**Background**

We supply self-assembly teaching kits to a large school distributor, which renews its order every year. It wants a small fan-driven toy car that imitates a robot vacuum. Pupils build it, watch how moving air pushes it along, and let it gather steel scraps such as paper clips. It need not pick up dust.

**Goals**

- It rolls off unaided on a smooth, level floor, even on half-spent cells.
- It picks up 28 mm steel paper clips as it passes and carries 5 g of them until they are pulled off by hand.
- One control on top starts and stops it.
- It runs for 2 hours on one set of cells, at 3 V and 1.6 W.
- Pupils can build it with glue, a screwdriver, a small press or hammer and a soldering iron. The working parts stay in view.

**Constraints**

- Volume: 10,000 a year. The frame's shape may change from one yearly order to the next.
- Size: at most 125 mm long, 100 mm wide and 100 mm high.
- Mass: at most 150 g with cells.
- Supply: two AA cells (IEC LR6, up to 14.5 mm across and 50.5 mm long).
- The control bears a push of 5 N.
- Cells can be taken out only with a tool. Once unlocked, they come out with a pull of no more than 15 N, and whatever is pulled bears 15 N.
- The cells stay in place when the car runs into a wall at full speed.
- The underside clears objects 2.5 mm high.
- Use: indoors, dry, on desks and hard floors.
- EN 71-1 applies, including its rules on small parts and on any magnets.

The designer's answer:

**How little push there is**

I plan for about 130 g, or 1.3 N on the wheels. With 2 mm axles in plain holes and 29 mm wheels, axle friction costs about 1.3 × 0.3 × 1/14.5 = 0.027 N at the floor. The tyres add roughly 0.01 N, so the fan must beat about 0.04 N. A load of 5 g adds only 4 % to that.

**The fan and its motor**

The fan goes at the rear and pushes. At the front it would meet every wall first and blow against the car's own deck.

A 130-frame motor drives it directly. It turns at 12,000 rpm unloaded, stalls at 2.5 mN m and is rated 0.7 mN m at 8,500 rpm. The propeller has three blades, 78 mm across, with a pitch of 30 mm at the root and 39 mm near the tip. I estimate 0.08 to 0.09 N of thrust on fresh cells and 0.06 N on half-spent ones.

At equal shaft power, thrust goes with diameter to the power 2/3. A 50 mm propeller would give 0.06 × 0.74 = 0.044 N on half-spent cells, which leaves almost nothing over the drag. A 90 mm one fits under the height limit, but at equal speed it asks (90/78)^5 = 2 times the torque.

Even at 78 mm the motor may be overloaded. I estimate that the blades ask 1.1 mN m. On the motor's line that gives 12,000 × (1 − 1.1/2.5) = 6,700 rpm, or 0.77 W at the shaft. At about one third efficiency the cells then supply 2.3 W, or 0.8 A, where the rated point takes 0.5 A. The propeller therefore needs a flatter pitch, worked out for the rated 0.7 mN m, or 0.62 W at the shaft. Thrust on half-spent cells then falls to about 0.06 × (0.62/0.77)^(2/3) = 0.052 N.

The motor lies on its flat on foam tape, with the can's face flush with the deck's rim. The blades then pass about 2.6 mm behind the rear tyres and 10.7 mm above the floor.

**A frame of slotted boards**

A moulded tub would hold everything, but each yearly change of shape would need a new mould, and pupils would have little left to build. I use 2.5 mm MDF, laser cut, so a new shape needs only a new drawing. Slots and mortises have 0.2 mm of play for the cut, the sheet and the glue.

Two side plates stand 42 mm apart. The floor plate and a rear wall are tabbed into them, and the round 90 mm deck slides into halving slots from the front. The 5 N on the button acts near one side, about 13 mm ahead of the side plates' slots. Even if only 30 mm of the deck's width carries it, 5 × 13 = 65 N mm on a section modulus of 31 mm³ is 2 MPa.

**Getting the cells out from under the deck**

The cells are the heaviest item at 46 g. On the deck they would sit high and need a lid of their own, so they lie between the axles, under the deck. I estimate that 40 % of the weight then rests on the front wheels.

A hatch in the deck fails, because the motor covers the rear 24 mm of the holder. The magnet is below, the wheels are at the sides and the propeller is behind, which leaves the front. The holder is taped to a drawer that slides on the floor plate and comes right out for new cells. An upright pull at its front runs under the deck with 0.4 mm to spare and keeps the drawer down until it has come out about 26 mm.

Two spring arms, 35 mm long and 5 mm wide, click 0.8 mm deep into the side plates. Each takes 3.5 N to bend, and over 30° ramps the drawer moves with about 9 N. That is not enough in a crash. The ramps absorb ½ × 9 N × 1.4 mm = 6 mJ, while the 59 g drawer at an estimated 1.2 m/s carries 42 mJ. So a screw from below reaches through the floor plate into the drawer and locks it. Four turns back lower its tip 3.2 mm, which frees the drawer and leaves the screw in its thread.

**Holding the magnet captive**

An 18 × 5 mm ferrite disc gathers the clips. I put its flux index near 215 kG²mm², over the toy limit of 50 for a small loose magnet, so it must not come out. Glue alone would leave a single bond between a child and the magnet. Instead the disc lies in two MDF rings under a seat, behind a 0.5 mm PET cover, and two tapping screws clamp the stack to the floor plate. The rear screw is the one that locks the drawer, so only the front one clamps the cover while the cells are changed. Nor may the disc reach pupils loose: we glue its case shut and to the floor plate before packing, as the case alone is still a small part, and must test that it holds with both screws out.

The cover lies 5.0 mm above the floor and the screw heads 3.4 mm. The axles' play lets the frame sink 0.2 mm, so 3.2 mm is left. I estimate a pull of 0.05 N on a clip on the floor, against its weight of 0.0034 N.

**Wheels and axles**

Each axle is 2 mm C45 wire, knurled near its ends and pressed into two PP rims, so each pair turns as one. The holes in the side plates are 2.4 mm, and the rims' bosses leave 1.5 mm of side play. TPE tyres stretch over a rib on the rim. At 40,000 rims, 40,000 tyres and 10,000 propellers a year, these three shapes earn injection moulds, which the flat boards do not need.

**One loop of wire**

The circuit runs from the holder through a latching push switch to the motor and back. The switch is rated 1.5 A, which is also the starting current, so it has no reserve: one with a higher rating must replace it. The holder's leads are clipped under the deck near the middle of the drawer's travel: 48 mm ahead of their exit with the drawer shut, and 40 mm behind it with the drawer out. One length therefore serves both positions.

**Building it**

We glue the magnet's case together on the floor plate first, with the drawer screw only started. Side plates and rear wall follow, then the wheels, and then the deck with its lead clips. The propeller is pressed on with the other end of the shaft backed up, before the motor is taped down, so the tape never takes the press force. After wiring, the loaded drawer is pushed in and its screw driven home.

**Check against the brief**

- Size: met without the guard, 111 × 90.4 × 88.7 mm over the propeller and the deck's small nibs; the guard must keep to the 14 mm of length and 11 mm of height that are left.
- Mass: met by estimate, about 130 g, which leaves 20 g for guard and fuse.
- Rolling off on half-spent cells: to be tested with guard and fuse fitted, 0.06 N (0.052 N with the flatter pitch) against 0.04 N. If they bring the car to 150 g, the drag grows to 0.037 × 150/130 = 0.043 N, so guard and fuse together may take at most 0.009 N of thrust.
- Picking up clips and carrying 5 g: to be tested.
- One control, 5 N: met for the deck at 2 MPa, against the 23 MPa in bending that EN 622-5 asks of thin MDF; the bought switch is to be tested.
- 3 V from two AA cells: met with cells 14.3 mm across, the width of the holder's cradles; whether they spring open for the largest, 14.5 mm, is to be tested. The length is met: 54 mm between the contacts leaves 3.5 mm for the spring behind a 50.5 mm cell.
- 1.6 W: missed by my estimate, at 2.3 W. The flatter pitch should bring 0.5 A × 3 V = 1.5 W, which must be measured: at one third efficiency, 0.62 W at the shaft would still take 1.9 W, and then the pitch or the motor must change again.
- 2 hours: missed as drawn by my estimate, since 0.8 A needs 1.6 Ah and alkaline AA cells give little more than 1 Ah at that drain. With the flatter pitch, 0.5 A needs 1.0 Ah, which is to be tested and stays doubtful.
- Cells behind a tool, out with 15 N at most: met by calculation, about 9 N.
- Pull bears 15 N: to be tested, as it relies on the glue to the holder.
- Cells stay in at a wall: to be tested with the screw home.
- 2.5 mm underneath: met, 3.2 mm at the screw heads.
- Pupil assembly: the listed tools suffice if the leads come cut and stripped; whether pupils manage the press fits is to be tested.
- Working parts in view: met for the propeller, motor and switch; the cells show only from the front and sides, and the magnet only from below.
- 10,000 a year with a yearly change of frame: met, as no board needs a tool of its own.
- Indoor, dry use: met; the boards' cut edges would swell in the wet.
- EN 71-1: missed, as the propeller has no guard, and its tips move at about 27 m/s, or 35 m/s with the flatter pitch. It needs a fixed guard that keeps fingers off the blades, whose cost in thrust has to be tested. The guard's openings and place still have to be worked out, since only 2.6 mm is free between tyres and blades. The other rules, with the magnet's glued case, are to be tested.

There are other weak spots. There is no fuse, because a blocked motor draws too little above its running current to trip one reliably; it grows hot until it is switched off. With the flatter pitch it draws 1.5/0.5 = 3 times the running current on fresh cells, so a self-resetting fuse must go into the holder's red lead. With cells down to 1.2 V each it draws 1.5 × 1.2/1.5 = 1.2 A, only 2.4 times, and such fuses trip surely at about twice the current they hold; tests on fresh and half-spent cells must show that the fuse trips or the motor stays cool enough to touch. The motor is set by eye, and with the play of axles and shaft used up, about 2 mm too far forward puts the blades on the tyres. A stop on the deck or a gauge in the kit must set its place; neither is drawn yet.

The model that follows has neither the guard nor the fuse nor the flatter pitch, on which the fuse depends. All three hold up its release, and so do the stronger switch, the motor's stop or gauge and the test of the glued magnet case.

design.py (build123d, millimetres) builds the pieces and their assembly, and ends with product, the parts list, where each made piece names the folder of its shop programs. Its other words: bodies: what moves as one, the first standing still; joins: how the copies of a body hold; joints: a tree, each at 0 in the pose drawn; flexible: thin and springy; stops: copies that meet at the end of a range; rolls: how it runs on the floor; springs: their two ends; cables: drawn only; order: each copy with the way it comes from, and how far; show: about six seconds of the product at work; along: threaded on before the wire is fixed; prop: only held or worked on; carries: the load of its use; yearly: how many are made in a year; spec: the ratings, loads, sizes and flows of such a product; drives: what moves each axis; tools: tool points with their payload. Part 1 of 2:

FILE: design.py
"""Scrap collector car: a fibreboard kit, pushed by a propeller, with a magnet under its floor.

+x points to the rear, and the origin lies on the floor under the middle of the deck.
"""
import math
from functools import cache

from build123d import *


# Chassis
BOARD = 2.5
PLAY = 0.2  # in slots and mortises, for the cut, the sheet's thickness and the glue
LEAD_IN = 0.4
DECK_D = 90
DECK_TOP = 41
CHASSIS_W = 47
SIDE_Y = (CHASSIS_W - BOARD) / 2
BAY_W = CHASSIS_W - 2 * BOARD
FRONT_AXLE = -24
WHEELBASE = 64
REAR_AXLE = FRONT_AXLE + WHEELBASE
MIDDLE = FRONT_AXLE + WHEELBASE / 2
OVERHANG = 7  # of a side plate beyond each axle
SIDE_BOTTOM = 11.5
FIN_TOP = 50.5
FIN_FRONT = 16
FIN_R = 1
SWEEP_R = 27  # the quarter circle from the fin down to the nose
NOSE_SLOPE = 10
CORNER_R = 3.5
LAP_X = 28  # where the slots of deck and side plate bottom on each other
RELIEF = (3.5, 0.5)
FLOOR_L = 56
FLOOR_TOP = 15.5
TAB_L = 15
TAB_PITCH = 30
WIRE_HOLE = 2.5
MOTOR_HOLE = (18.5, 6.5)
SWITCH_HOLE = 9  # each side of the switch's middle
NIB = (0.8, 0.2)  # stubs of the bridges that hold a kit's boards in their sheet; the laser cuts round them
DECK_NIBS = 4
WALL_X = 41.5  # the front face of the rear wall
WALL_BOTTOM = 17
WALL_TAB = (19, 6)  # its lower edge and its height

# Cell drawer: it slides on the floor plate, and a barb on each of its two spring arms clicks into a side plate
DRAWER_L = 60  # it ends short of both axles
DRAWER_W = BAY_W - 2 * PLAY
DRAWER_NOSE = (4, 7, 10)  # length, width at the tip, width at the root
DRAWER_R = 2.5
DRAWER_TRAVEL = 88  # until the cells are clear of the deck
ARM_L = 35
ARM_W = 5
BARB_X = 34.7
BARB_DEPTH = 0.8  # into the side plate; an arm takes 3.5 N to bend so far, and the drawer, which weighs 0.6 N, goes in and out with 9 N
BARB_FLAT = 0.5
BARB_RAMP = 30
CATCH_L = 3.4
CATCH_H = 3.5  # takes the barb in thick or thin board, wherever the floor plate sits in its mortises
LOCK_HOLE = 3  # for the tip of the drawer screw, which keeps the drawer in when the car strikes a wall
PULL_T = 5  # thicker than the other boards, against a sideways wrench by hand
PULL_TIP = (-41, 33)
PULL_HEEL = -25
PULL_R = 2.5
PULL_HOLE = 7
PULL_HOLE_AT = (-30.5, 31.5)
PULL_FOOT = (-19.5, -4)
HOLDER_PAD_PITCH = 36

# Axles
AXLE_D = 2
AXLE_L = 65
AXLE_HOLE = 2.4
AXLE_CHAMFER = 0.25
KNURL = (27, 32)  # from the middle, at both ends; its crests rise to 2.2 across and bite into the rim
SIDE_PLAY = 1.5

# Wheels
DRAFT = 0.75
TYRE_D = 29
TYRE_W = 10
AXLE_Z = TYRE_D / 2
SHOULDER_R = 2.2
TREAD_PITCHES = 60
TREAD_DEPTH = 0.35
TREAD_GROOVE = 0.45
TREAD_ROWS = 3  # between the shoulders
TREAD_ROW_PITCH = 1.6
SIPE_SLANT = 25
RIM_D = 24.2
RIM_BORE = 21.8
RING_D = 23
RING_BORE = 21.2
RING_STEP = 0.4
RIB_D = 25.4  # the rib that keeps the tyre on
RIB_W = 2
LOOPS = 5
SPOKE_DEPTH = 2
LOOP_OUTLINE = [(3.3, 1), (4.9, 2.2), (8, 3.4), (10.1, 4.7)]  # radial, across
WINDOW_OUTLINE = [(4.4, 0.5), (5.8, 1.4), (11, 3.3)]
WINDOW_END = 10.5
WINDOW_R = 1.2
PIP_D = 0.9
DISC_D = 8.4
DISC_SUNK = 0.9
CENTRE_CAP_D = 3.6
DOME_D = 2.2
LUG_D = 0.9
LUG_CIRCLE = 5.6
ROOT_R = 0.3  # in the corners of the mouldings
WHEEL_BOSS_D = 4.4
WHEEL_BOSS_L = 10.4
WHEEL_BORE = AXLE_D - 0.02  # pressed on the knurl
BORE_GUIDE = 2.5
WHEEL_Y = (CHASSIS_W + SIDE_PLAY) / 2 + WHEEL_BOSS_L
FRONT_WHEEL_TURN = 55
REAR_WHEEL_TURN = 24

# Propeller
PROP_D = 78
BLADES = 3
PROP_X = 52.5  # the blades pass 2.6 behind the rear tyres
PROP_TURN = 11
PROP_BORE = 1.9  # across six flats, which crush on the smooth 2 mm shaft of the 130 frame
HUB_D = 16.4
HUB_L = 13
HUB_WALL = 1.2
HUB_END_R = 2.5
HUB_STEP = 0.02  # at the parting line
SEAM = (0.25, 0.3)  # the line that the parting leaves on the hub: proud, wide
SEAM_SPAN = (46, 110)  # degrees, from one blade to the next
PROP_BOSS_D = 5
PROP_BOSS_PROUD = 2  # it takes two diameters of the shaft
LEADING_EDGE = [(7.2, -2), (20, -4.7)]  # radial, across
TRAILING_EDGE = [(4.3, 6), (19, 12.7)]
TIP_ANGLES = (-18, 27.5)
TIP_CORNERS = (3, 4)
BLADE_EDGE_R = 0.35
BLADE_SPAN = (-22, 58)  # degrees that a blade's screw surface covers
BLADE_STATIONS = [(8, 3.4, 30, 1.6), (38, 5.2, 39, 1)]  # radius, height, pitch, thickness

# Foam tape
TAPE = 1
LONG_PAD = (18, 13)
SHORT_PAD = (12, 11)
MOTOR_PAD_X = 35

# Motor: 130 frame
MOTOR_D = 20.4
MOTOR_FLATS = 15.4
MOTOR_L = 25.1
MOTOR_CORNER_R = 1.8
MOTOR_X = DECK_D / 2  # the can's face is set flush with the deck's rim
MOTOR_Z = DECK_TOP + TAPE + MOTOR_FLATS / 2
CAN_L = 19.3
CAN_WALL = 0.5
CAN_EDGE_R = 1
CAN_BOSS_D = 6.15
CAN_BOSS_L = 1.6
LANCE_AT = (-10, 4)
LANCE = (5.6, 1.6)
LANCE_SLOPE = 8
DIMPLE_X = -2.5
DIMPLE = (2, 3)
DIMPLE_DEPTH = 0.7
CAP_EDGE_R = 1.7
CAP_SHOULDER_R = 2.8
CAP_BOSS_D = 10
CAP_BOSS_L = 2.1
CAP_WALL = 1.3
CAP_SPIGOT = 1.5
NOTCH_W = 3.6
NOTCH_DEPTH = 1.5
STAKE_W = 2.8
STAKE_SLIT = (1.2, 0.6)
SHAFT_D = 2
SHAFT_OUT = 9.4  # as on the stock FA-130
SHAFT_TAIL = 0.8
JOURNAL_BORE = 2.05
BUSH_X = -1
END_FLOAT = 0.15
FIELD_BORE = 14
FIELD_SPAN = (-16, -4)
FIELD_H = 12.8
CLIP_SPREAD = 9.6  # of the spring that wedges the field magnets
CORE_D = 13.2
CORE_SPAN = (-14.5, -5.5)
CORE_HUB_D = 4
POLES = 3
POLE_W = 1.8
POLE_SHOE = 0.9
POLE_GAP = 1.6
COIL_BUILD = 1.8
COIL_SPAN = (2.2, 4.8)  # radii
COMMUTATOR_D = 3.6
COMMUTATOR_SPAN = (-23.2, -18)
SLEEVE_D = 3
RISER = (5.2, 0.8)
BAR_GAP = 16  # degrees
BRUSH_X = -21.3
BRUSH_W = 2.2
LEAF = 0.2
MOTOR_TAG_Y = 7.8
MOTOR_TAG_EYE = 0.9

# Switch: latching torch switch
SWITCH_AT = (0.5, 29.6, DECK_TOP + TAPE)
SWITCH_L = 17
SWITCH_W = 11
SWITCH_H = 4
SWITCH_CORNER_R = 2.5
SWITCH_NOTCH_D = 1.6
SWITCH_COVER = 0.8
SWITCH_FLOOR = 0.85
SWITCH_POSTS = (11.4, 7.6)
POST_D = 1.3
COLLAR_D = 7.6
COLLAR_H = 2.3
PLUNGER_D = 5.3
PLUNGER_TOP = 9
PLUNGER_EDGE_R = 0.5
STROKE = 1.8
GUIDES = 3
GUIDE_LUG = (1, 1, 0.8)
SLIDING = 0.1  # play inside the switch
RATCHET_D = 4
RATCHET_TOP = 7.2
CUP_D = 3
CUP_TOP = 6.2
SPRING_WIRE = 0.3
TERMINAL_W = 4.8
TERMINAL_T = 0.3
TERMINAL_SPAN = 27
TERMINAL_Z = SWITCH_H - SWITCH_COVER - TERMINAL_T
EYE_X = 11.2
EYE_D = 1.4

# Supply: an open holder with crimped leads for two AA cells (IEC LR6)
HOLDER = (58, 32, 15)
HOLDER_AT = (WALL_X - HOLDER[0] / 2, 0, FLOOR_TOP + BOARD + TAPE)
HOLDER_WALL = 1.2
HOLDER_LIP = 0.35
CELL_D = 14.3
CELL_L = 50.3
CELL_PIP = (5.1, 1.2)
CELL_Y = 7.4
CELL_Z = HOLDER_WALL + CELL_D / 2
CONTACT_D = 6.5
CONTACT_T = 0.5
STRIP_T = 0.3
STRIP_W = 4.4
STRIP_X = HOLDER[0] / 2 - HOLDER_WALL - STRIP_T
CONTACT_X = STRIP_X - CONTACT_T
EYELET_D = 2.4
EYELET_SUNK = 0.4
CRIMP_D = 1.4
CRIMP_SPAN = (4, 7)  # from the eyelet
CRIMP_CLEAR = 0.1  # of the holder's end wall
CRIMP_X = STRIP_X + STRIP_T - CRIMP_D / 2 - CRIMP_CLEAR
CONE_WIRE = 0.6
CONE_TURNS = 3

# Pick-up: the magnet is shut in between its seat, two rings and a cover, all glued and screwed
MAGNET_D = 18
MAGNET_H = 5
MAGNET_FACE = FLOOR_TOP - 2 * BOARD - MAGNET_H
RINGS = 2
SEAT_W = 25
SEAT_END_R = 7
COVER_T = 0.5
SCREW_PITCH = 32
SCREW_D = 2.2  # ISO 7049 ST2.2, flat end: it bites in rings, seat and floor plate
SCREW_L = 9.5  # the front one ends 1 short of the drawer
DRAWER_SCREW_L = 13  # the rear one runs on into the drawer and locks it; four turns back let the drawer out
SCREW_HEAD = (4, 1.6)
SCREW_LEAD = 0.8
SCREW_RECESS = (2, 0.5, 1)
PILOT_D = 1.8
CLIP_L = 28
CLIP_W = 7
CLIP_WIRE = 0.8
CLIP_Y = 4

# Leads: 28 AWG
LEAD_D = 1
BARE_D = 0.3
SOLDER_D = 1.6
LEAD_BEND = 4
LEAD_RUN = 36.5  # the height at which they run between cells and deck
LANE_Y = 19.5  # of the holder's leads, between holder and side plate
ANCHOR_X = SWITCH_AT[0] - SWITCH_HOLE
ANCHOR_Y = (-13, 22.5)  # black, red
LEAD_CLIP = (10, 5, 3.3)
LEAD_CLIP_FINGER = 6
LEAD_CLIP_MOUTH = 0.7

UP = (Align.CENTER, Align.CENTER, Align.MIN)
DOWN = (Align.CENTER, Align.CENTER, Align.MAX)
BEHIND = (Align.MAX, Align.CENTER, Align.CENTER)


def taper(length):
    return length * math.tan(math.radians(DRAFT))


def polar(radius, angle):
    return radius * math.cos(math.radians(angle)), radius * math.sin(math.radians(angle))


def nearest(shapes, x, y):
    return shapes.sort_by_distance((x, y, 0))[0]


def make_deck():
    with BuildPart() as deck:
        with BuildSketch():
            Circle(DECK_D / 2)
            with PolarLocations(DECK_D / 2, DECK_NIBS):
                Rectangle(2 * NIB[1], NIB[0])
            with Locations((LAP_X, -SIDE_Y), (LAP_X, SIDE_Y)):  # halving slots
                Rectangle(DECK_D / 2, BOARD + PLAY, align=(Align.MIN, Align.CENTER), mode=Mode.SUBTRACT)
            with Locations(*[(MOTOR_HOLE[0], side * MOTOR_HOLE[1]) for side in (-1, 1)],
                           *[(SWITCH_AT[0] + side * SWITCH_HOLE, SWITCH_AT[1]) for side in (-1, 1)]):
                Circle(WIRE_HOLE / 2, mode=Mode.SUBTRACT)
        extrude(amount=BOARD)
    return deck.part


def make_side_plate():
    """Drawn flat: its y is the height above the floor."""
    front, rear = FRONT_AXLE - OVERHANG, REAR_AXLE + OVERHANG
    foot = (FIN_FRONT - SWEEP_R, FIN_TOP - SWEEP_R)
    nose = (front, foot[1] - (foot[0] - front) * math.tan(math.radians(NOSE_SLOPE)))
    with BuildPart() as plate:
        with BuildSketch() as outline:
            with BuildLine():
                Polyline(foot, nose, (front, SIDE_BOTTOM), (rear, SIDE_BOTTOM), (rear, FIN_TOP), (FIN_FRONT, FIN_TOP))
                RadiusArc((FIN_FRONT, FIN_TOP), foot, SWEEP_R)
            make_face()
            fillet([nearest(outline.vertices(), *p) for p in (nose, (front, SIDE_BOTTOM), (rear, SIDE_BOTTOM))], CORNER_R)
            fillet(outline.vertices().group_by(Axis.Y)[-1], FIN_R)
            with Locations((LAP_X, FIN_TOP)):
                Rectangle(NIB[0], 2 * NIB[1])
            with Locations((LAP_X, DECK_TOP - BOARD)):  # halving slot, on whose lower edge the deck rests
                Rectangle(LAP_X, BOARD + PLAY, align=(Align.MAX, Align.MIN), mode=Mode.SUBTRACT)
            with Locations((LAP_X, DECK_TOP)):  # relief at the slot's end
                Rectangle(RELIEF[0], 2 * RELIEF[1], align=(Align.MAX, Align.CENTER), mode=Mode.SUBTRACT)
            fillet([nearest(outline.vertices(), FIN_FRONT, DECK_TOP - BOARD / 2 + side * BOARD) for side in (-1, 1)], LEAD_IN)
            with Locations((MIDDLE, FLOOR_TOP - BOARD)), GridLocations(TAB_PITCH, 0, 2, 1):  # mortises
                Rectangle(TAB_L + PLAY, BOARD + PLAY, align=(Align.CENTER, Align.MIN), mode=Mode.SUBTRACT)
            with Locations((WALL_X + BOARD, WALL_TAB[0])):  # mortise for the rear wall
                Rectangle(BOARD + PLAY, WALL_TAB[1] + PLAY, align=(Align.MAX, Align.MIN), mode=Mode.SUBTRACT)
            with Locations((BARB_X, FLOOR_TOP + (BOARD + PLAY) / 2)):  # catch for the drawer's barb
                Rectangle(CATCH_L, CATCH_H, mode=Mode.SUBTRACT)
            with Locations((FRONT_AXLE, AXLE_Z), (REAR_AXLE, AXLE_Z)):  # the axles' bearings
                Circle(AXLE_HOLE / 2, mode=Mode.SUBTRACT)
        extrude(amount=BOARD)
    return plate.part


def make_floor_plate():
    with BuildPart() as plate:
        with BuildSketch() as outline:
            Rectangle(FLOOR_L, BAY_W)
            with GridLocations(TAB_PITCH, 0, 2, 1):
                Rectangle(TAB_L, CHASSIS_W)
            ends = outline.vertices().group_by(Axis.Y)
            chamfer(ends[0] + ends[-1], LEAD_IN)
            with GridLocations(SCREW_PITCH, 0, 2, 1):  # for the magnet's screws
                Circle(PILOT_D / 2, mode=Mode.SUBTRACT)
        extrude(amount=BOARD)
    return plate.part


def make_rear_wall():  # stops the drawer, covers the holder's poles and shuts the bay off from the propeller
    """Drawn flat: its y is the height above the floor."""
    with BuildPart() as wall:
        with BuildSketch() as outline:
            with Locations((0, WALL_BOTTOM)):
                Rectangle(BAY_W, DECK_TOP - BOARD - PLAY - WALL_BOTTOM, align=(Align.CENTER, Align.MIN))
            with Locations((0, WALL_TAB[0])):
                Rectangle(CHASSIS_W, WALL_TAB[1], align=(Align.CENTER, Align.MIN))
            ends = outline.vertices().group_by(Axis.X)
            chamfer(ends[0] + ends[-1], LEAD_IN)
        extrude(amount=BOARD)
    return wall.part


def make_drawer():
    front, rear, edge, crest = MIDDLE - DRAWER_L / 2, MIDDLE + DRAWER_L / 2, DRAWER_W / 2, BAY_W / 2 + BARB_DEPTH
    slope, first, last = math.tan(math.radians(BARB_RAMP)), BARB_X - BARB_FLAT / 2, BARB_X + BARB_FLAT / 2
    shoulder = front + DRAWER_NOSE[0]
    half = [(front, DRAWER_NOSE[1] / 2), (shoulder, DRAWER_NOSE[2] / 2), (shoulder, edge),
            (first - (crest - edge) / slope, edge), (first, crest), (last, crest), (rear, crest - (rear - last) * slope)]
    with BuildPart() as drawer:
        with BuildSketch() as outline:
            Polygon(*[(x, -y) for x, y in half], *half[::-1], align=None)
            fillet([nearest(outline.vertices(), shoulder, side * edge) for side in (-1, 1)], DRAWER_R)
            with Locations((BARB_X, 0)), GridLocations(0, DRAWER_W - 2 * ARM_W - BOARD, 1, 2):  # slits that free the arms
                SlotOverall(2 * ARM_L, BOARD, mode=Mode.SUBTRACT)
            with Locations((PULL_FOOT[0], 0)):  # mortise for the pull
                Rectangle(PULL_FOOT[1] - PULL_FOOT[0] + PLAY, PULL_T + PLAY, align=(Align.MIN, Align.CENTER), mode=Mode.SUBTRACT)
            with Locations((MIDDLE + SCREW_PITCH / 2, 0)):  # for the drawer screw
                Circle(LOCK_HOLE / 2, mode=Mode.SUBTRACT)
        extrude(amount=BOARD)
    return drawer.part


def make_drawer_pull():  # pinched between the front wheels; its top runs under the deck and keeps the drawer down
    """Drawn flat: its y is the height above the floor."""
    back, top, sill = WALL_X - HOLDER[0], DECK_TOP - BOARD - 2 * PLAY, FLOOR_TOP + BOARD
    toe, end = PULL_FOOT
    with BuildPart() as pull:
        with BuildSketch() as outline:
            Polygon((toe, FLOOR_TOP), (end, FLOOR_TOP), (end, sill), (back, sill), (back, top), (PULL_TIP[0], top), PULL_TIP,
                    (PULL_HEEL, sill), (toe, sill), align=None)
            fillet([nearest(outline.vertices(), *p) for p in ((back, top), (PULL_TIP[0], top), PULL_TIP, (PULL_HEEL, sill))], PULL_R)
            chamfer(outline.vertices().group_by(Axis.Y)[0], LEAD_IN)
            with Locations(PULL_HOLE_AT):
                Circle(PULL_HOLE / 2, mode=Mode.SUBTRACT)
        extrude(amount=PULL_T)
    return pull.part


def magnet_layer(thickness, screw_hole, pocket=0):
    """One layer of the magnet's case, whose tapered ends push obstacles aside."""
    lean = math.degrees(math.acos((SEAT_W - 2 * SEAT_END_R) / SCREW_PITCH))
    (x0, y0), (x1, y1) = polar(SEAT_W / 2, lean), polar(SEAT_END_R, lean)
    x1 += SCREW_PITCH / 2
    with BuildPart() as layer:
        with BuildSketch():
            with BuildLine():
                for way in (-1, 1):
                    ThreePointArc((-x0, way * y0), (0, way * SEAT_W / 2), (x0, way * y0))
                    ThreePointArc((way * x1, -y1), (way * (SCREW_PITCH / 2 + SEAT_END_R), 0), (way * x1, y1))
                    for side in (-1, 1):
                        Line((way * x0, side * y0), (way * x1, side * y1))
            make_face()
            with GridLocations(SCREW_PITCH, 0, 2, 1):
                Circle(screw_hole / 2, mode=Mode.SUBTRACT)
            if pocket:
                Circle(pocket / 2, mode=Mode.SUBTRACT)
        extrude(amount=thickness)
    return layer.part


def make_magnet_seat():  # sets the magnet down toward the floor
    return magnet_layer(BOARD, PILOT_D)


def make_magnet_ring():
    return magnet_layer(BOARD, PILOT_D, MAGNET_D + 2 * PLAY)


def make_magnet_cover():
    return magnet_layer(COVER_T, SCREW_D + PLAY)


def pad(size):
    with BuildPart() as tape:
        with BuildSketch():
            RectangleRounded(*size, TAPE / 2)
        extrude(amount=TAPE)
    return tape.part


def make_long_pad():
    return pad(LONG_PAD)


def make_short_pad():
    return pad(SHORT_PAD)


def make_axle():  # the knurl at each end is drawn plain
    with BuildPart() as axle:
        Cylinder(AXLE_D / 2, AXLE_L)
        chamfer(axle.edges().filter_by(GeomType.CIRCLE), AXLE_CHAMFER)
    return axle.part


def spoke_loop():
    """One of the five loops of the spoked face, with its window and the pip on the ring."""
    (foot, half), *flank = LOOP_OUTLINE
    knee = WINDOW_OUTLINE[1]
    with BuildSketch(mode=Mode.PRIVATE) as window:
        Polygon(*[(r, -w) for r, w in WINDOW_OUTLINE], *WINDOW_OUTLINE[::-1], align=None)
        Circle(WINDOW_END, mode=Mode.INTERSECT)
        fillet([nearest(window.vertices(), r, side * w) for r, w in (knee, WINDOW_OUTLINE[-1]) for side in (-1, 1)], WINDOW_R)
        with Locations((RING_BORE / 2, 0)):
            Circle(PIP_D / 2, mode=Mode.SUBTRACT)
    with BuildSketch(mode=Mode.PRIVATE) as loop:
        with BuildLine():
            sides = [ThreePointArc(*[(r, side * w) for r, w in flank]) for side in (-1, 1)]
            Polyline(sides[0] @ 0, (foot, -half), (foot, half), sides[1] @ 0)
            ThreePointArc(sides[0] @ 1, (math.hypot(*flank[-1]), 0), sides[1] @ 1)
        make_face()
        fillet([nearest(loop.vertices(), flank[0][0], side * flank[0][1]) for side in (-1, 1)], 2 * WINDOW_R)
        add(window.sketch, mode=Mode.SUBTRACT)
    return loop.sketch


def make_rim():
    """The spoked face lies on z = 0, and the boss points down, toward the chassis."""
    rib_top, rib_bottom = -(TYRE_W - RIB_W) / 2, -(TYRE_W + RIB_W) / 2
    back, seat = RING_STEP - TYRE_W, RIM_D / 2 + taper(-rib_top - RING_STEP)
    boss_root = (WHEEL_BOSS_D / 2 + taper(WHEEL_BOSS_L - SPOKE_DEPTH), -SPOKE_DEPTH)
    loop = spoke_loop()
    with BuildPart() as rim:
        with BuildSketch() as face:  # ring and split spokes
            Circle(RING_D / 2)
            Circle(RING_BORE / 2, mode=Mode.SUBTRACT)
            with PolarLocations(0, LOOPS):
                add(loop)
            fillet(face.vertices().filter_by(lambda v: abs(math.hypot(v.X, v.Y) - RING_BORE / 2) < 0.001), ROOT_R)
        extrude(amount=-SPOKE_DEPTH)
        draft(rim.faces().filter_by(Plane.XY, reverse=True), Plane.XY, DRAFT)
        with BuildSketch(Plane.XZ):  # barrel
            Polygon((RIM_BORE / 2, -RING_STEP), (RIM_BORE / 2, -SPOKE_DEPTH), (RIM_BORE / 2 + taper(-back - SPOKE_DEPTH), back),
                    (RIM_D / 2, back), (seat, rib_bottom), (RIB_D / 2, rib_bottom), (RIB_D / 2 - taper(RIB_W), rib_top - LEAD_IN),
                    (seat, rib_top), (RIM_D / 2, -RING_STEP), align=None)
        revolve(axis=Axis.Z)
        with BuildSketch(Plane.XZ) as hub:  # boss, centre disc and domed cap
            Polygon((0, -WHEEL_BOSS_L), (WHEEL_BOSS_D / 2, -WHEEL_BOSS_L), boss_root, (DISC_D / 2, -SPOKE_DEPTH), (DISC_D / 2, -DISC_SUNK),
                    (CENTRE_CAP_D / 2, -DISC_SUNK), (CENTRE_CAP_D / 2, -RING_STEP), (DOME_D / 2, -RING_STEP), (DOME_D / 2, 0), (0, 0), align=None)
            fillet([nearest(hub.vertices(), *corner) for corner in (boss_root, (DOME_D / 2, 0))], ROOT_R)
        revolve(axis=Axis.Z)
        with Locations((0, 0, -DISC_SUNK)), PolarLocations(LUG_CIRCLE / 2, LOOPS, start_angle=180 / LOOPS):  # mock wheel nuts
            Cylinder(LUG_D / 2, RING_STEP, align=UP)
        with Locations((0, 0, -WHEEL_BOSS_L)):  # blind bore, on whose floor the axle stops, with a guide at its mouth
            Cylinder(WHEEL_BORE / 2, WHEEL_BOSS_L - WHEEL_Y + AXLE_L / 2, align=UP, mode=Mode.SUBTRACT)
            Cone(AXLE_D / 2 + AXLE_CHAMFER, WHEEL_BORE / 2, BORE_GUIDE, align=UP, mode=Mode.SUBTRACT)
    return rim.part


def make_tyre():
    """Lies about z = 0: rows of staggered blocks between two shoulders with slanted grooves."""
    outer, root = TYRE_D / 2, TYRE_D / 2 - TREAD_DEPTH
    with BuildPart() as sipe:
        with BuildSketch(Plane.XZ):
            with Locations((outer - SHOULDER_R, TREAD_ROWS * TREAD_ROW_PITCH / 2)):
                Rectangle(2 * SHOULDER_R, TYRE_W / 2, align=(Align.MIN, Align.MIN))
            RectangleRounded(2 * root, TYRE_W - TREAD_DEPTH, SHOULDER_R, mode=Mode.SUBTRACT)
        extrude(amount=TREAD_GROOVE / 2, both=True)
    with BuildPart() as notch:
        with Locations((outer, 0, 0)):
            Box(1.5 * TREAD_DEPTH, TREAD_GROOVE, TREAD_ROW_PITCH - TREAD_GROOVE / 2)
    slanted = sipe.part.rotate(Axis((outer - TREAD_DEPTH / 2, 0, 0), (0, 0, 1)), SIPE_SLANT)
    notches = [Location((0, 0, (row - (TREAD_ROWS - 1) / 2) * TREAD_ROW_PITCH), (row + 1) * 180 / TREAD_PITCHES) * notch.part
               for row in range(TREAD_ROWS)]
    with BuildPart() as tyre:
        with BuildSketch(Plane.XZ) as section:
            with Locations((RIM_D / 2, 0)):
                Rectangle(outer - RIM_D / 2, TYRE_W, align=(Align.MIN, Align.CENTER))
            fillet(section.vertices().group_by(Axis.X)[-1], SHOULDER_R)
            Rectangle(RIB_D, RIB_W, mode=Mode.SUBTRACT)  # groove for the rim's rib
            with Locations((outer, 0)), GridLocations(0, TREAD_ROW_PITCH, 1, TREAD_ROWS + 1):
                Rectangle(2 * TREAD_DEPTH, TREAD_GROOVE, mode=Mode.SUBTRACT)
        revolve(axis=Axis.Z)
        with PolarLocations(0, TREAD_PITCHES):
            add([slanted, slanted.mirror(Plane.XY), *notches], mode=Mode.SUBTRACT)
    return tyre.part


def blade_line(radius, angle):
    """Height and thickness of the blade's screw surface."""
    root, tip = BLADE_STATIONS
    share = (radius - root[0]) / (tip[0] - root[0])
    height, pitch, thickness = (a + (b - a) * share for a, b in zip(root[1:], tip[1:]))
    return height + pitch * angle / 360, thickness


def swept(angles, corners, steps=8):
    """A loft round z through radial sections; corners(angle) gives each one's (radius, height) points."""
    first, last = angles
    with BuildPart(mode=Mode.PRIVATE) as body:
        for angle in (first + (last - first) * k / steps for k in range(steps + 1)):
            with BuildSketch(Plane.XZ.rotated((0, 0, angle))):
                Polygon(*corners(angle), align=None)
        loft()
    return body.part.solid()


def parting_height(radius, angle):
    """The propeller's parting follows each blade and ramps back to the next."""
    first, last = BLADE_SPAN
    following = first + 360 / BLADES
    if angle > following:
        angle -= 360 / BLADES
    elif angle > last:
        angle = last + (first - last) * (angle - last) / (following - last)
    return blade_line(radius, angle)[0]


def before_parting(inner, outer, bottom):
    """What lies on the motor's side of the propeller's parting."""
    first, last = BLADE_SPAN

    def corners(angle):
        return [(inner, bottom), (outer, bottom), *[(r, parting_height(r, angle)) for r in (outer, inner)]]

    sectors = [swept(span, corners) for span in ((first, last), (last, first + 360 / BLADES))]
    return [sector.rotate(Axis.Z, k * 360 / BLADES) for sector in sectors for k in range(BLADES)]


@cache
def hub_seam():
    """A fine bead along the parting, between two blades."""
    inner, outer = HUB_D / 2 - SEAM[0], HUB_D / 2 + SEAM[0]

    def corners(angle):
        return [(r, parting_height(r, angle) + side * SEAM[1] / 2) for r, side in ((inner, -1), (outer, -1), (outer, 1), (inner, 1))]

    return swept(SEAM_SPAN, corners, 16)


@cache
def blade():
    """A twisted sheet, cut to the blade's plan, with rounded edges."""
    radii = (HUB_D / 2 - HUB_WALL * 0.6, PROP_D / 2 + HUB_WALL)
    tips = [polar(PROP_D / 2, angle) for angle in TIP_ANGLES]

    def corners(angle):
        (z0, t0), (z1, t1) = (blade_line(r, angle) for r in radii)
        return [(radii[0], z0 - t0 / 2), (radii[1], z1 - t1 / 2), (radii[1], z1 + t1 / 2), (radii[0], z0 + t0 / 2)]

    screw = swept(BLADE_SPAN, corners)
    with BuildPart() as vane:
        with BuildSketch() as plan:
            with BuildLine():
                ThreePointArc(*LEADING_EDGE, tips[0])
                ThreePointArc(tips[0], (PROP_D / 2, 0), tips[1])
                ThreePointArc(*TRAILING_EDGE, tips[1])
                Line(LEADING_EDGE[0], TRAILING_EDGE[0])
            make_face()
            for tip, radius in zip(tips, TIP_CORNERS):
                fillet(nearest(plan.vertices(), *tip), radius)
        extrude(amount=HUB_L)
        add(screw, mode=Mode.INTERSECT)
        edges = [edge for face in vane.faces().sort_by(SortBy.AREA)[-2:] for edge in face.edges()]
        fillet([edge for edge in edges if math.hypot(edge.center().X, edge.center().Y) > HUB_D / 2], BLADE_EDGE_R)
    return vane.part


@cache
def hub_skirt():
    """The hub's wall ahead of the parting, drafted toward the open end."""
    with BuildPart() as skirt:
        Cone(HUB_D / 2, HUB_D / 2 + taper(HUB_L), HUB_L, align=UP)
        fillet(skirt.edges().group_by(Axis.Z)[0], LEAD_IN)
    return skirt.part


@cache
def hub_dome():
    """The hub behind the parting, drafted toward its closed end."""
    radius, pin = HUB_D / 2 - HUB_STEP, PROP_BOSS_D / 2 - HUB_WALL
    depth = HUB_L - (MOTOR_X + SHAFT_OUT - PROP_X) - HUB_WALL
    with BuildPart() as dome:
        Cone(radius, radius - taper(HUB_L), HUB_L, align=UP)
        fillet(dome.edges().group_by(Axis.Z)[-1], HUB_END_R)
        chamfer(dome.edges().group_by(Axis.Z)[0], LEAD_IN)
        with Locations((0, 0, HUB_L)):  # the boss is cored out behind the shaft
            Cone(pin, pin + 2 * taper(depth), depth, align=DOWN, mode=Mode.SUBTRACT)
    return dome.part


@cache
def hub_room():
    """The cup's hollow round the boss, and the six-sided bore on whose floor the shaft stops."""
    deep, mouth, boss, entry = HUB_L - HUB_WALL, HUB_D / 2 - HUB_WALL, PROP_BOSS_D / 2, PROP_BORE / 2 + LEAD_IN
    end, below = MOTOR_X + SHAFT_OUT - PROP_X, -2 * PROP_BOSS_PROUD
    with BuildPart() as room:
        with BuildSketch(Plane.XZ) as section:
            Polygon((0, below), (mouth, below), (mouth, 0), (mouth - taper(deep), deep), (boss + taper(deep + PROP_BOSS_PROUD), deep),
                    (boss, -PROP_BOSS_PROUD), (entry, -PROP_BOSS_PROUD), (0, entry - PROP_BOSS_PROUD), align=None)
            fillet(nearest(section.vertices(), mouth, deep), HUB_END_R - HUB_WALL)
            fillet([nearest(section.vertices(), boss, z) for z in (deep, -PROP_BOSS_PROUD)], LEAD_IN)
        revolve(axis=Axis.Z)
        with BuildSketch(Plane.XY.offset(below)):
            RegularPolygon(PROP_BORE / 2, 6, major_radius=False)
        extrude(amount=end - below)
    return room.part


def make_propeller():
    """The cup's rim lies on z = 0, and the air leaves toward +z."""
    skirts = [hub_skirt() & side for side in before_parting(HUB_D / 2 - HUB_WALL * 0.8, HUB_D, -PROP_BOSS_PROUD)]
    dome, vane, seam, room = hub_dome(), blade(), hub_seam(), hub_room()
    with BuildPart() as propeller:
        add(dome)
        add(skirts)
        Cylinder(PROP_BOSS_D / 2 + LEAD_IN, PROP_BOSS_PROUD, align=DOWN)
        with PolarLocations(0, BLADES):
            add(seam)
            add(vane)
        add(room, mode=Mode.SUBTRACT)
    return propeller.part


# The motor is a bought unit. Its parts share one origin, in the middle of the can's closed face; the shaft points to +x.
def motor_section(x, inset=0):
    with BuildSketch(Plane.YZ.offset(x), mode=Mode.PRIVATE) as section:
        Circle(MOTOR_D / 2 - inset)
        Rectangle(MOTOR_D, MOTOR_FLATS - 2 * inset, mode=Mode.INTERSECT)
        fillet(section.vertices().filter_by(lambda v: abs(v.Y) > 1), MOTOR_CORNER_R - inset)
    return section.sketch


def disc(diameter, start, end, mode=Mode.ADD):
    """A cylinder along x, as a feature of the part that is being built."""
    with BuildSketch(Plane.YZ.offset(start), mode=Mode.PRIVATE) as circle:
        Circle(diameter / 2)
    return extrude(circle.sketch, end - start, mode=mode)


def make_motor_can():
    with BuildPart() as can:
        extrude(motor_section(-CAN_L), CAN_L)
        fillet(can.faces().sort_by(Axis.X)[-1].edges(), CAN_EDGE_R)
        disc(CAN_BOSS_D, 0, CAN_BOSS_L)
        extrude(motor_section(-CAN_L, CAN_WALL), CAN_L - CAN_WALL, mode=Mode.SUBTRACT)
        disc(CAN_BOSS_D - 2 * CAN_WALL, -CAN_WALL, CAN_BOSS_L - CAN_WALL, Mode.SUBTRACT)
        disc(SHAFT_D + 2 * CAN_WALL, 0, CAN_BOSS_L, Mode.SUBTRACT)
        with Locations((*LANCE_AT, MOTOR_FLATS / 2)):  # a lanced tongue, against which a field magnet rests
            Box(*LANCE, 2 * CAN_WALL, mode=Mode.SUBTRACT)
            with Locations(Location((-(LANCE[0] + LEAF) / 2, 0, 0), (0, LANCE_SLOPE, 0))):
                Box(LANCE[0] - CAN_WALL, LANCE[1] - LEAF, CAN_WALL, align=(Align.MIN, Align.CENTER, Align.MAX))
        for side in (-1, 1):
            with Locations((DIMPLE_X, side * (MOTOR_D / 2 - DIMPLE_DEPTH), 0)):  # a dimple behind each magnet
                Box(DIMPLE[0] + 2 * CAN_WALL, 2 * CAN_WALL, DIMPLE[1] + 2 * CAN_WALL)
            with BuildSketch(Plane.XZ.offset(-side * MOTOR_D / 2)):
                with Locations((DIMPLE_X, 0)):
                    RectangleRounded(*DIMPLE, DIMPLE_DEPTH)
            extrude(amount=DIMPLE_DEPTH, both=True, mode=Mode.SUBTRACT)
            with Locations((-CAN_L, side * (MOTOR_D - NOTCH_DEPTH - LEAF / 2) / 2, 0)):  # a tab, staked into the cap
                Box(CAN_WALL, NOTCH_DEPTH - LEAF, STAKE_W, align=BEHIND)
            with Locations(*[(-CAN_L, side * MOTOR_D / 2, end * (STAKE_W + STAKE_SLIT[1]) / 2) for end in (-1, 1)]):
                Box(2 * STAKE_SLIT[0], 4 * CAN_WALL, STAKE_SLIT[1], mode=Mode.SUBTRACT)
    return can.part


def make_motor_cap():
    length = MOTOR_L - CAN_L
    with BuildPart() as cap:
        for angle in range(0, 91, 18):  # the shoulder, whose round sides fall away further than its flats
            drop, rise = (1 - v for v in polar(1, angle))
            with BuildSketch(Plane.YZ.offset(CAP_SHOULDER_R * rise - MOTOR_L)) as section:
                Circle(MOTOR_D / 2 - CAP_SHOULDER_R * drop)
                Rectangle(MOTOR_D, MOTOR_FLATS - 2 * CAP_EDGE_R * drop, mode=Mode.INTERSECT)
                fillet(section.vertices().filter_by(lambda v: abs(v.Y) > 1), MOTOR_CORNER_R)
        loft()
        extrude(motor_section(CAP_SHOULDER_R - MOTOR_L), length - CAP_SHOULDER_R)
        disc(CAP_BOSS_D, -MOTOR_L - CAP_BOSS_L, -MOTOR_L)
        fillet(cap.edges().filter_by(GeomType.CIRCLE).filter_by(lambda e: abs(e.radius - CAP_BOSS_D / 2) < 0.001), CAP_EDGE_R / 2)
        extrude(motor_section(-CAN_L, CAN_WALL), CAP_SPIGOT)
        extrude(motor_section(CAP_WALL - MOTOR_L, CAP_WALL), MOTOR_L, mode=Mode.SUBTRACT)
        with Locations((-CAN_L, 0, 0)):
            with GridLocations(0, MOTOR_D - 2 * NOTCH_DEPTH - CAN_WALL, 1, 2):  # walls behind the notches
                Box(length - CAP_WALL, NOTCH_DEPTH, NOTCH_W + CAP_WALL, align=BEHIND)
            with GridLocations(0, MOTOR_D, 1, 2):  # notches for the can's tabs
                Box(length, 2 * NOTCH_DEPTH, NOTCH_W, align=BEHIND, mode=Mode.SUBTRACT)
        with Locations((BRUSH_X, 0, -MOTOR_FLATS / 2)), GridLocations(0, COMMUTATOR_D + LEAF, 1, 2):  # slits for the brushes
            Box(BRUSH_W, LEAF, 3 * CAP_WALL, mode=Mode.SUBTRACT)
        disc(JOURNAL_BORE, -MOTOR_L - CAP_BOSS_L, 0, Mode.SUBTRACT)
    return cap.part


def make_motor_brush():
    """A leaf that lies on the commutator and ends under the cap as a solder tag; drawn about its own middle in x."""
    y, z, end = COMMUTATOR_D / 2, -MOTOR_FLATS / 2, MOTOR_TAG_Y + MOTOR_TAG_EYE
    with BuildPart() as brush:
        with BuildSketch(Plane.YZ):
            Polygon((y, y), (y, z - LEAF), (end, z - LEAF), (end, z), (y + LEAF, z), (y + LEAF, y), align=None)
        extrude(amount=BRUSH_W / 2, both=True)
        with Locations((0, MOTOR_TAG_Y, z)):
            Hole(MOTOR_TAG_EYE / 2)
    return brush.part


def make_motor_bush():  # sintered bronze
    with BuildPart() as bush:
        disc(CAN_BOSS_D - 2 * CAN_WALL, BUSH_X, CAN_BOSS_L - CAN_WALL)
        disc(JOURNAL_BORE, BUSH_X, CAN_BOSS_L, Mode.SUBTRACT)
    return bush.part


def make_field_magnet():
    with BuildPart() as arc:
        with BuildSketch(Plane.YZ.offset(FIELD_SPAN[0])):
            Circle(MOTOR_D / 2 - CAN_WALL)
            Circle(FIELD_BORE / 2, mode=Mode.SUBTRACT)
            Rectangle(MOTOR_D, FIELD_H, align=(Align.MIN, Align.CENTER), mode=Mode.INTERSECT)
        extrude(amount=FIELD_SPAN[1] - FIELD_SPAN[0])
    return arc.part


def make_field_clip():  # a wire spring, wedged between the field magnets and the lower flat
    wire = (MOTOR_FLATS - FIELD_H) / 2 - CAN_WALL
    z, (tip, _), bow = -(FIELD_H + wire) / 2, FIELD_SPAN, DIMPLE_X
    with BuildPart() as clip:
        with BuildLine() as path:
            FilletPolyline((tip, -CLIP_SPREAD / 2, z), (bow, -CLIP_SPREAD / 2, z), (bow, CLIP_SPREAD / 2, z), (tip, CLIP_SPREAD / 2, z), radius=2 * wire)
        with BuildSketch(Plane((tip, -CLIP_SPREAD / 2, z), z_dir=(1, 0, 0))):
            Circle(wire / 2)
        sweep(path=path.wire())
    return clip.part


def make_motor_shaft():
    with BuildPart() as shaft:
        disc(SHAFT_D, -MOTOR_L - CAP_BOSS_L - SHAFT_TAIL, SHAFT_OUT)
        fillet(shaft.edges().filter_by(GeomType.CIRCLE), LEAD_IN)
    return shaft.part


def make_rotor_core():  # a stack of laminations
    with BuildPart() as core:
        with BuildSketch(Plane.YZ.offset(CORE_SPAN[0])):
            Circle(CORE_D / 2)
            Circle(CORE_D / 2 - POLE_SHOE, mode=Mode.SUBTRACT)
            with PolarLocations(CORE_D / 2, POLES, start_angle=180 / POLES):
                Rectangle(3 * POLE_SHOE, POLE_GAP, mode=Mode.SUBTRACT)
            with PolarLocations(0, POLES):
                Rectangle((CORE_D - POLE_SHOE) / 2, POLE_W, align=(Align.MIN, Align.CENTER))
            Circle(CORE_HUB_D / 2)
            Circle(SHAFT_D / 2, mode=Mode.SUBTRACT)
        extrude(amount=CORE_SPAN[1] - CORE_SPAN[0])
    return core.part


def make_rotor_coil():
    length = CORE_SPAN[1] - CORE_SPAN[0]
    with BuildPart() as coil:
        with BuildSketch(Plane.XZ.offset(-COIL_SPAN[0])):
            with Locations((sum(CORE_SPAN) / 2, 0)):
                RectangleRounded(length + 2 * COIL_BUILD, POLE_W + 2 * COIL_BUILD, COIL_BUILD)
                Rectangle(length, POLE_W, mode=Mode.SUBTRACT)
        extrude(amount=COIL_SPAN[0] - COIL_SPAN[1])
    return coil.part


def make_rotor_sleeve():  # carries the commutator, and takes the propeller's thrust to the cap
    with BuildPart() as sleeve:
        disc(SLEEVE_D, CAP_WALL - MOTOR_L + END_FLOAT, CORE_SPAN[0])
        disc(RISER[0], COMMUTATOR_SPAN[1], COMMUTATOR_SPAN[1] + RISER[1])
        disc(SHAFT_D, -MOTOR_L, 0, Mode.SUBTRACT)
    return sleeve.part


def make_rotor_spacer():  # the thrust collar toward the bush
    with BuildPart() as spacer:
        disc(COMMUTATOR_D, CORE_SPAN[1], BUSH_X - END_FLOAT)
        disc(SHAFT_D, -MOTOR_L, 0, Mode.SUBTRACT)
    return spacer.part


def make_commutator_bar():
    with BuildPart() as bar:
        with BuildSketch():
            with Locations((COMMUTATOR_SPAN[0], SLEEVE_D / 2)):
                Rectangle(COMMUTATOR_SPAN[1] - COMMUTATOR_SPAN[0], (COMMUTATOR_D - SLEEVE_D) / 2, align=(Align.MIN, Align.MIN))
        revolve(axis=Axis.X, revolution_arc=360 / POLES - BAR_GAP)
    return bar.part


# The switch is a bought unit. Its parts share one origin, in the middle of its underside.
def switch_outline(z):
    with BuildSketch(Plane.XY.offset(z), mode=Mode.PRIVATE) as outline:
        Circle(SWITCH_L / 2)
        Rectangle(SWITCH_L, SWITCH_W, mode=Mode.INTERSECT)
        fillet(outline.vertices().filter_by(lambda v: abs(v.Y) > 1), SWITCH_CORNER_R)
        with GridLocations(0, SWITCH_W, 1, 2):
            Circle(SWITCH_NOTCH_D / 2, mode=Mode.SUBTRACT)
    return outline.sketch


def make_switch_body():
    top = SWITCH_H - SWITCH_COVER
    with BuildPart() as body:
        extrude(switch_outline(0), top)
        with Locations((0, 0, SWITCH_FLOOR)):
            Cylinder(COLLAR_D / 2, top, align=UP, mode=Mode.SUBTRACT)
        with Locations((0, 0, TERMINAL_Z)):
            Box(SWITCH_L, TERMINAL_W, top, align=UP, mode=Mode.SUBTRACT)
        with Locations((0, 0, top)), GridLocations(*SWITCH_POSTS, 2, 2):
            Cylinder(POST_D / 2, SWITCH_COVER / 2, align=UP)
    return body.part


def make_switch_cover():
    with BuildPart() as cover:
        extrude(switch_outline(SWITCH_H - SWITCH_COVER), SWITCH_COVER)
        with Locations((0, 0, SWITCH_H)):
            Cylinder(COLLAR_D / 2, COLLAR_H, align=UP)
        fillet(cover.edges().group_by(Axis.Z)[-1], ROOT_R)
        Hole((PLUNGER_D + SLIDING) / 2)
        with PolarLocations(PLUNGER_D / 2, GUIDES, start_angle=90):  # guide slots for plunger and ratchet
            Box(GUIDE_LUG[0] + SLIDING, GUIDE_LUG[1] + SLIDING, SWITCH_H + 2 * GUIDE_LUG[2] + SLIDING, align=UP, mode=Mode.SUBTRACT)
        with GridLocations(*SWITCH_POSTS, 2, 2):
            Hole(POST_D / 2)
    return cover.part


def make_switch_terminal():
    with BuildPart() as terminal:
        with BuildSketch(Plane.XY.offset(TERMINAL_Z)) as outline:
            Rectangle(TERMINAL_SPAN / 2, TERMINAL_W, align=(Align.MIN, Align.CENTER))
            fillet(outline.vertices().group_by(Axis.X)[-1], LEAD_IN)
            Circle((PLUNGER_D + GUIDE_LUG[0]) / 2 + SLIDING, mode=Mode.SUBTRACT)
            with Locations((EYE_X, 0)):
                Circle(EYE_D / 2, mode=Mode.SUBTRACT)
        extrude(amount=TERMINAL_T)
    return terminal.part


def make_switch_plunger():
    foot = SWITCH_H + GUIDE_LUG[2]
    with BuildPart() as plunger:
        with Locations((0, 0, foot)):
            Cylinder(PLUNGER_D / 2, PLUNGER_TOP - foot, align=UP)
            fillet(plunger.edges().group_by(Axis.Z)[-1], PLUNGER_EDGE_R)
            with PolarLocations(PLUNGER_D / 2, GUIDES, start_angle=90):
                Box(*GUIDE_LUG, align=UP)
        Cylinder((RATCHET_D + SLIDING) / 2, RATCHET_TOP, align=UP, mode=Mode.SUBTRACT)
    return plunger.part


def make_switch_ratchet():  # latches the contact down at every second push
    with BuildPart() as ratchet:
        with Locations((0, 0, SWITCH_H)):
            Cylinder(RATCHET_D / 2, RATCHET_TOP - SWITCH_H, align=UP)
            Cylinder(PLUNGER_D / 2, GUIDE_LUG[2], align=UP)
            with PolarLocations(PLUNGER_D / 2, GUIDES, start_angle=90):
                Box(*GUIDE_LUG, align=UP)
        Cylinder((CUP_D + SLIDING) / 2, CUP_TOP, align=UP, mode=Mode.SUBTRACT)
    return ratchet.part


def make_switch_contact():  # a cup whose brim bridges the two terminals from below
    brim = SWITCH_FLOOR + STROKE
    with BuildPart() as cup:
        with Locations((0, 0, brim)):
            Cylinder(COLLAR_D / 2 - SLIDING, TERMINAL_Z - brim, align=UP)
            Cylinder(CUP_D / 2, CUP_TOP - brim, align=UP)
        Cylinder(CUP_D / 2 - LEAF, CUP_TOP - LEAF, align=UP, mode=Mode.SUBTRACT)
    return cup.part


def make_switch_spring():  # 8 long when free
    radius = CUP_D / 2 - LEAF - SLIDING
    with BuildPart() as spring:
        Cylinder(radius, CUP_TOP - LEAF - SWITCH_FLOOR, align=UP)
        Hole(radius - SPRING_WIRE)
    return spring.part


# The cell holder is a bought unit
def make_holder_tray():
    length, width, height = HOLDER
    inside = length - 2 * HOLDER_WALL
    with BuildPart() as tray:
        Box(*HOLDER, align=UP)
        fillet(tray.edges().filter_by(Axis.Z), HOLDER_WALL)
        with BuildSketch(Plane.YZ):  # two cradles, whose lips close over the cells
            with Locations((0, CELL_Z)):
                with GridLocations(2 * CELL_Y, 0, 2, 1):
                    Circle(CELL_D / 2)
                Rectangle(2 * (CELL_Y - HOLDER_LIP) + CELL_D, height, align=(Align.CENTER, Align.MIN))
                Rectangle(2 * CELL_Y, CELL_D / 2)
        extrude(amount=inside / 2, both=True, mode=Mode.SUBTRACT)
        with Locations((0, 0, HOLDER_WALL)), GridLocations(inside * 2 / 3, 0, 2, 1):
            Box(inside / 3, width - 2 * HOLDER_WALL, height, align=UP, mode=Mode.SUBTRACT)
        with Locations((0, 0, height * 3 / 4)):  # room for fingers
            Box(length / 2, width, height, align=UP, mode=Mode.SUBTRACT)
        with Locations((0, 0, CELL_Z)), GridLocations(0, 2 * CELL_Y, 1, 2):
            Cylinder(EYELET_D / 2, length, rotation=(0, 90, 0), mode=Mode.SUBTRACT)
        with Locations((0, 0, CELL_Z)), GridLocations(length, 2 * CELL_Y, 2, 2):  # the eyelets' outer heads lie sunk
            Cylinder(STRIP_W / 2, 2 * EYELET_SUNK, rotation=(0, 90, 0), mode=Mode.SUBTRACT)
        with Locations((CRIMP_X, 0, CELL_Z)):  # a lead leaves through each side wall
            Cylinder((LEAD_D + PLAY) / 2, width, rotation=(90, 0, 0), mode=Mode.SUBTRACT)
    return tray.part


def make_holder_eyelet():
    """Its inner head, the contact, ends on x = 0."""
    outside = CONTACT_T + STRIP_T + HOLDER_WALL - EYELET_SUNK
    with BuildPart() as eyelet:
        disc(CONTACT_D, 0, CONTACT_T)
        disc(EYELET_D, 0, outside)
        disc(STRIP_W - STRIP_T, outside, outside + STRIP_T)
    return eyelet.part


def make_holder_link():
    with BuildPart() as link:
        with BuildSketch(Plane.YZ):
            SlotCenterToCenter(2 * CELL_Y, STRIP_W)
            with GridLocations(2 * CELL_Y, 0, 2, 1):
                Circle(EYELET_D / 2, mode=Mode.SUBTRACT)
        extrude(amount=STRIP_T)
    return link.part


def make_holder_tag():
    """Riveted inside the tray's end wall; its barrel is crimped on a lead."""
    start, end = CRIMP_SPAN
    with BuildPart() as tag:
        with BuildSketch(Plane.YZ):
            Circle(STRIP_W / 2)
            Rectangle(end, LEAD_D, align=(Align.MIN, Align.CENTER))
            Circle(EYELET_D / 2, mode=Mode.SUBTRACT)
        extrude(amount=STRIP_T)
        with Locations((CRIMP_X - STRIP_X, (start + end) / 2, 0)):
            Cylinder(CRIMP_D / 2, end - start, rotation=(90, 0, 0))
            Cylinder(LEAD_D / 2, end - start, rotation=(90, 0, 0), mode=Mode.SUBTRACT)
    return tag.part


def make_holder_spring():
    """Conical, 8 long when free; drawn a little into the cell's minus end."""
    height = 2 * CONTACT_X - CELL_L - CONE_WIRE + LEAF
    coil = Helix(height / CONE_TURNS, height, (CONTACT_D - CONE_WIRE) / 2, center=(0, 0, CONE_WIRE / 2), cone_angle=-20)
    with BuildPart() as spring:
        with BuildSketch(Plane(coil @ 0, z_dir=coil % 0)):
            Circle(CONE_WIRE / 2)
        sweep(path=coil, is_frenet=True)
    return spring.part


def make_cell():
    with BuildPart() as cell:
        Cylinder(CELL_D / 2, CELL_L - CELL_PIP[1], align=UP)
        fillet(cell.edges().filter_by(GeomType.CIRCLE), LEAD_IN)
        Cylinder(CELL_PIP[0] / 2, CELL_L, align=UP)
    return cell.part

def make_lead_clip():
    """Its adhesive face lies on z = 0, and the lead runs along y."""
    length, width, height = LEAD_CLIP
    base = DECK_TOP - BOARD - LEAD_RUN - LEAD_D / 2
    with BuildPart() as clip:
        with BuildSketch(Plane.XZ):
            Rectangle(length, base, align=(Align.CENTER, Align.MAX))
            RectangleRounded(LEAD_CLIP_FINGER, height, LEAD_IN, align=(Align.CENTER, Align.MAX))
            with Locations((0, -base)):
                Circle(LEAD_D / 2, align=(Align.CENTER, Align.MAX), mode=Mode.SUBTRACT)
                Rectangle(length, LEAD_CLIP_MOUTH, align=(Align.MAX, Align.MAX), mode=Mode.SUBTRACT)
        extrude(amount=width / 2, both=True)
    return clip.part


def tapping_screw(length):
    (head, height), (span, slot, depth) = SCREW_HEAD, SCREW_RECESS
    with BuildPart() as screw:
        with BuildSketch(Plane.XZ) as section:
            Polygon((0, -length), (SCREW_D / 2, -length), (SCREW_D / 2, 0), (head / 2, 0), (head / 2, height), (0, height), align=None)
            chamfer(nearest(section.vertices(), SCREW_D / 2, -length), ROOT_R)
            fillet(nearest(section.vertices(), head / 2, height), height / 2)
        revolve(axis=Axis.Z)
        with Locations((0, 0, height)), PolarLocations(0, 2, angular_range=180):
            Box(span, slot, depth, align=DOWN, mode=Mode.SUBTRACT)
    return screw.part


def make_cover_screw():
    return tapping_screw(SCREW_L)


def make_drawer_screw():
    return tapping_screw(DRAWER_SCREW_L)


def make_magnet():
    with BuildPart() as magnet:
        Cylinder(MAGNET_D / 2, MAGNET_H, align=UP)
        chamfer(magnet.edges().filter_by(GeomType.CIRCLE), LEAD_IN)
    return magnet.part


def make_paper_clip():  # the kit's practice scrap, as picked up
    x, y = (CLIP_L - CLIP_W) / 2, (CLIP_W - CLIP_WIRE) / 2
    inner = y - CLIP_WIRE - LEAF
    with BuildPart() as clip:
        with BuildLine() as wire:
            Line((-x / 2, -y), (x, -y))
            ThreePointArc((x, -y), (x + y, 0), (x, y))
            Line((x, y), (-x, y))
            ThreePointArc((-x, y), (-x - (y + inner) / 2, (y - inner) / 2), (-x, -inner))
            Line((-x, -inner), (x / 2, -inner))
            ThreePointArc((x / 2, -inner), (x / 2 + inner, 0), (x / 2, inner))
            Line((x / 2, inner), (-x / 2, inner))
        with BuildSketch(Plane((-x / 2, -y, 0), z_dir=(1, 0, 0))):
            Circle(CLIP_WIRE / 2)
        sweep(path=wire.wire())
    return clip.part


MOTOR = Location((MOTOR_X, 0, MOTOR_Z))
SWITCH = Location(SWITCH_AT)
TRAY = Location(HOLDER_AT)
WHEELS = [Location((x, side * WHEEL_Y, AXLE_Z), (-side * 90, 0, turn))
          for x, turn in ((FRONT_AXLE, FRONT_WHEEL_TURN), (REAR_AXLE, REAR_WHEEL_TURN)) for side in (-1, 1)]
CELL_SEATS = [TRAY * Location((0, 0, CELL_Z), (0, 0, turn)) * Pos(0, CELL_Y, 0) for turn in (0, 180)]  # each one's +x is its plus end

if __name__ == "__main__":
    side_plate, axle, rim, tyre = make_side_plate(), make_axle(), make_rim(), make_tyre()
    brush, field_magnet, coil, bar = make_motor_brush(), make_field_magnet(), make_rotor_coil(), make_commutator_bar()
    terminal, eyelet, tag, spring = make_switch_terminal(), make_holder_eyelet(), make_holder_tag(), make_holder_spring()
    cell, long_pad, lead_clip = make_cell(), make_long_pad(), make_lead_clip()
    ring, clip = make_magnet_ring(), make_paper_clip()
    assembly = Compound(children=[
        Location((MIDDLE, 0, FLOOR_TOP - BOARD)) * make_floor_plate(),  # Floor plate-1
        *[Location((0, side * SIDE_Y + BOARD / 2, 0), (90, 0, 0)) * side_plate for side in (-1, 1)],  # Side plate
        Location((0, 0, DECK_TOP - BOARD)) * make_deck(),  # Deck-1
        Location((WALL_X, 0, 0), (90, 90, 0)) * make_rear_wall(),  # Rear wall-1
        Location((0, 0, FLOOR_TOP)) * make_drawer(),  # Drawer-1
        Location((0, PULL_T / 2, 0), (90, 0, 0)) * make_drawer_pull(),  # Drawer pull-1
        *[Location((x, 0, AXLE_Z), (90, 0, 0)) * axle for x in (FRONT_AXLE, REAR_AXLE)],  # Axle
        *[place * rim for place in WHEELS],  # Rim
        *[place * Pos(0, 0, -TYRE_W / 2) * tyre for place in WHEELS],  # Tyre
        Location((PROP_X, 0, MOTOR_Z), (0, 90, 0)) * Rot(0, 0, 180 + PROP_TURN) * make_propeller(),  # Propeller-1
        Location((MOTOR_PAD_X, 0, DECK_TOP)) * long_pad,  # Long pad-1
        TRAY * Location((-HOLDER_PAD_PITCH / 2, 0, -TAPE), (0, 0, 90)) * long_pad,  # Long pad-2
        TRAY * Location((HOLDER_PAD_PITCH / 2, 0, -TAPE), (0, 0, 90)) * long_pad,  # Long pad-3
        SWITCH * Pos(0, 0, -TAPE) * make_short_pad(),  # Short pad-1
        Location((MIDDLE, 0, MAGNET_FACE + MAGNET_H)) * make_magnet_seat(),  # Magnet seat-1
        *[Location((MIDDLE, 0, MAGNET_FACE + MAGNET_H - (k + 1) * BOARD)) * ring for k in range(RINGS)],  # Magnet ring
        Location((MIDDLE, 0, MAGNET_FACE - COVER_T)) * make_magnet_cover(),  # Magnet cover-1
        Location((MIDDLE - SCREW_PITCH / 2, 0, MAGNET_FACE - COVER_T), (180, 0, 0)) * make_cover_screw(),  # Cover screw-1
        Location((MIDDLE + SCREW_PITCH / 2, 0, MAGNET_FACE - COVER_T), (180, 0, 0)) * make_drawer_screw(),  # Drawer screw-1
        MOTOR * make_motor_can(),  # Motor can-1
        MOTOR * make_motor_cap(),  # Motor cap-1
        MOTOR * make_motor_bush(),  # Motor bush-1
        *[MOTOR * Location((BRUSH_X, 0, 0), (0, 0, turn)) * brush for turn in (0, 180)],  # Motor brush
        *[MOTOR * Rot(turn, 0, 0) * field_magnet for turn in (0, 180)],  # Motor field magnet
        MOTOR * make_field_clip(),  # Motor field clip-1
        MOTOR * make_motor_shaft(),  # Motor shaft-1
        MOTOR * make_rotor_core(),  # Rotor core-1
        *[MOTOR * Rot(k * 360 / POLES, 0, 0) * coil for k in range(POLES)],  # Rotor coil
        MOTOR * make_rotor_sleeve(),  # Rotor sleeve-1
        MOTOR * make_rotor_spacer(),  # Rotor spacer-1
        *[MOTOR * Rot((k - 0.25) * 360 / POLES, 0, 0) * bar for k in range(POLES)],  # Commutator bar
        SWITCH * make_switch_body(),  # Switch body-1
        SWITCH * make_switch_cover(),  # Switch cover-1
        *[SWITCH * Rot(0, 0, turn) * terminal for turn in (0, 180)],  # Switch terminal
        SWITCH * make_switch_plunger(),  # Switch plunger-1
        SWITCH * make_switch_ratchet(),  # Switch ratchet-1
        SWITCH * make_switch_contact(),  # Switch contact-1
        SWITCH * Pos(0, 0, SWITCH_FLOOR) * make_switch_spring(),  # Switch spring-1
        TRAY * make_holder_tray(),  # Holder tray-1
        *[seat * Rot(0, 0, turn) * Pos(CONTACT_X, 0, 0) * eyelet for seat in CELL_SEATS for turn in (0, 180)],  # Holder eyelet
        TRAY * Pos(-STRIP_X - STRIP_T, 0, CELL_Z) * make_holder_link(),  # Holder link-1
        *[TRAY * Location((STRIP_X, 0, CELL_Z), (turn, 0, 0)) * Pos(0, CELL_Y, 0) * tag for turn in (180, 0)],  # Holder tag
        *[seat * Location((-CONTACT_X, 0, 0), (0, 90, 0)) * spring for seat in CELL_SEATS],  # Holder spring
        *[seat * Location((CONTACT_X - CELL_L, 0, 0), (0, 90, 0)) * cell for seat in CELL_SEATS],  # Cell
        *[Location((ANCHOR_X, y, DECK_TOP - BOARD)) * lead_clip for y in ANCHOR_Y],  # Lead clip
        Location((MIDDLE, 0, MAGNET_FACE)) * make_magnet(),  # Magnet-1
        *[Location((MIDDLE, side * CLIP_Y, MAGNET_FACE - COVER_T - CLIP_WIRE / 2), (0, 0, 90 + side * 90)) * clip for side in (-1, 1)],  # Paper clip
    ])


def copies(name, count, first=1):
    return [f"{name}-{k}" for k in range(first, first + count)]


def lead(finish, diameter, *points):
    return {"d": diameter, "finish": finish, "through": [["chassis", list(at), list(way)] for at, way in points]}


def backward(points):
    return [(at, [-v for v in way]) for at, way in points[::-1]]


def at_switch(x, z):
    return [SWITCH_AT[0] + x, SWITCH_AT[1], SWITCH_AT[2] + z]


def level(x, y, way_x, way_y):
    return (x, y, LEAD_RUN), (way_x, way_y, 0)
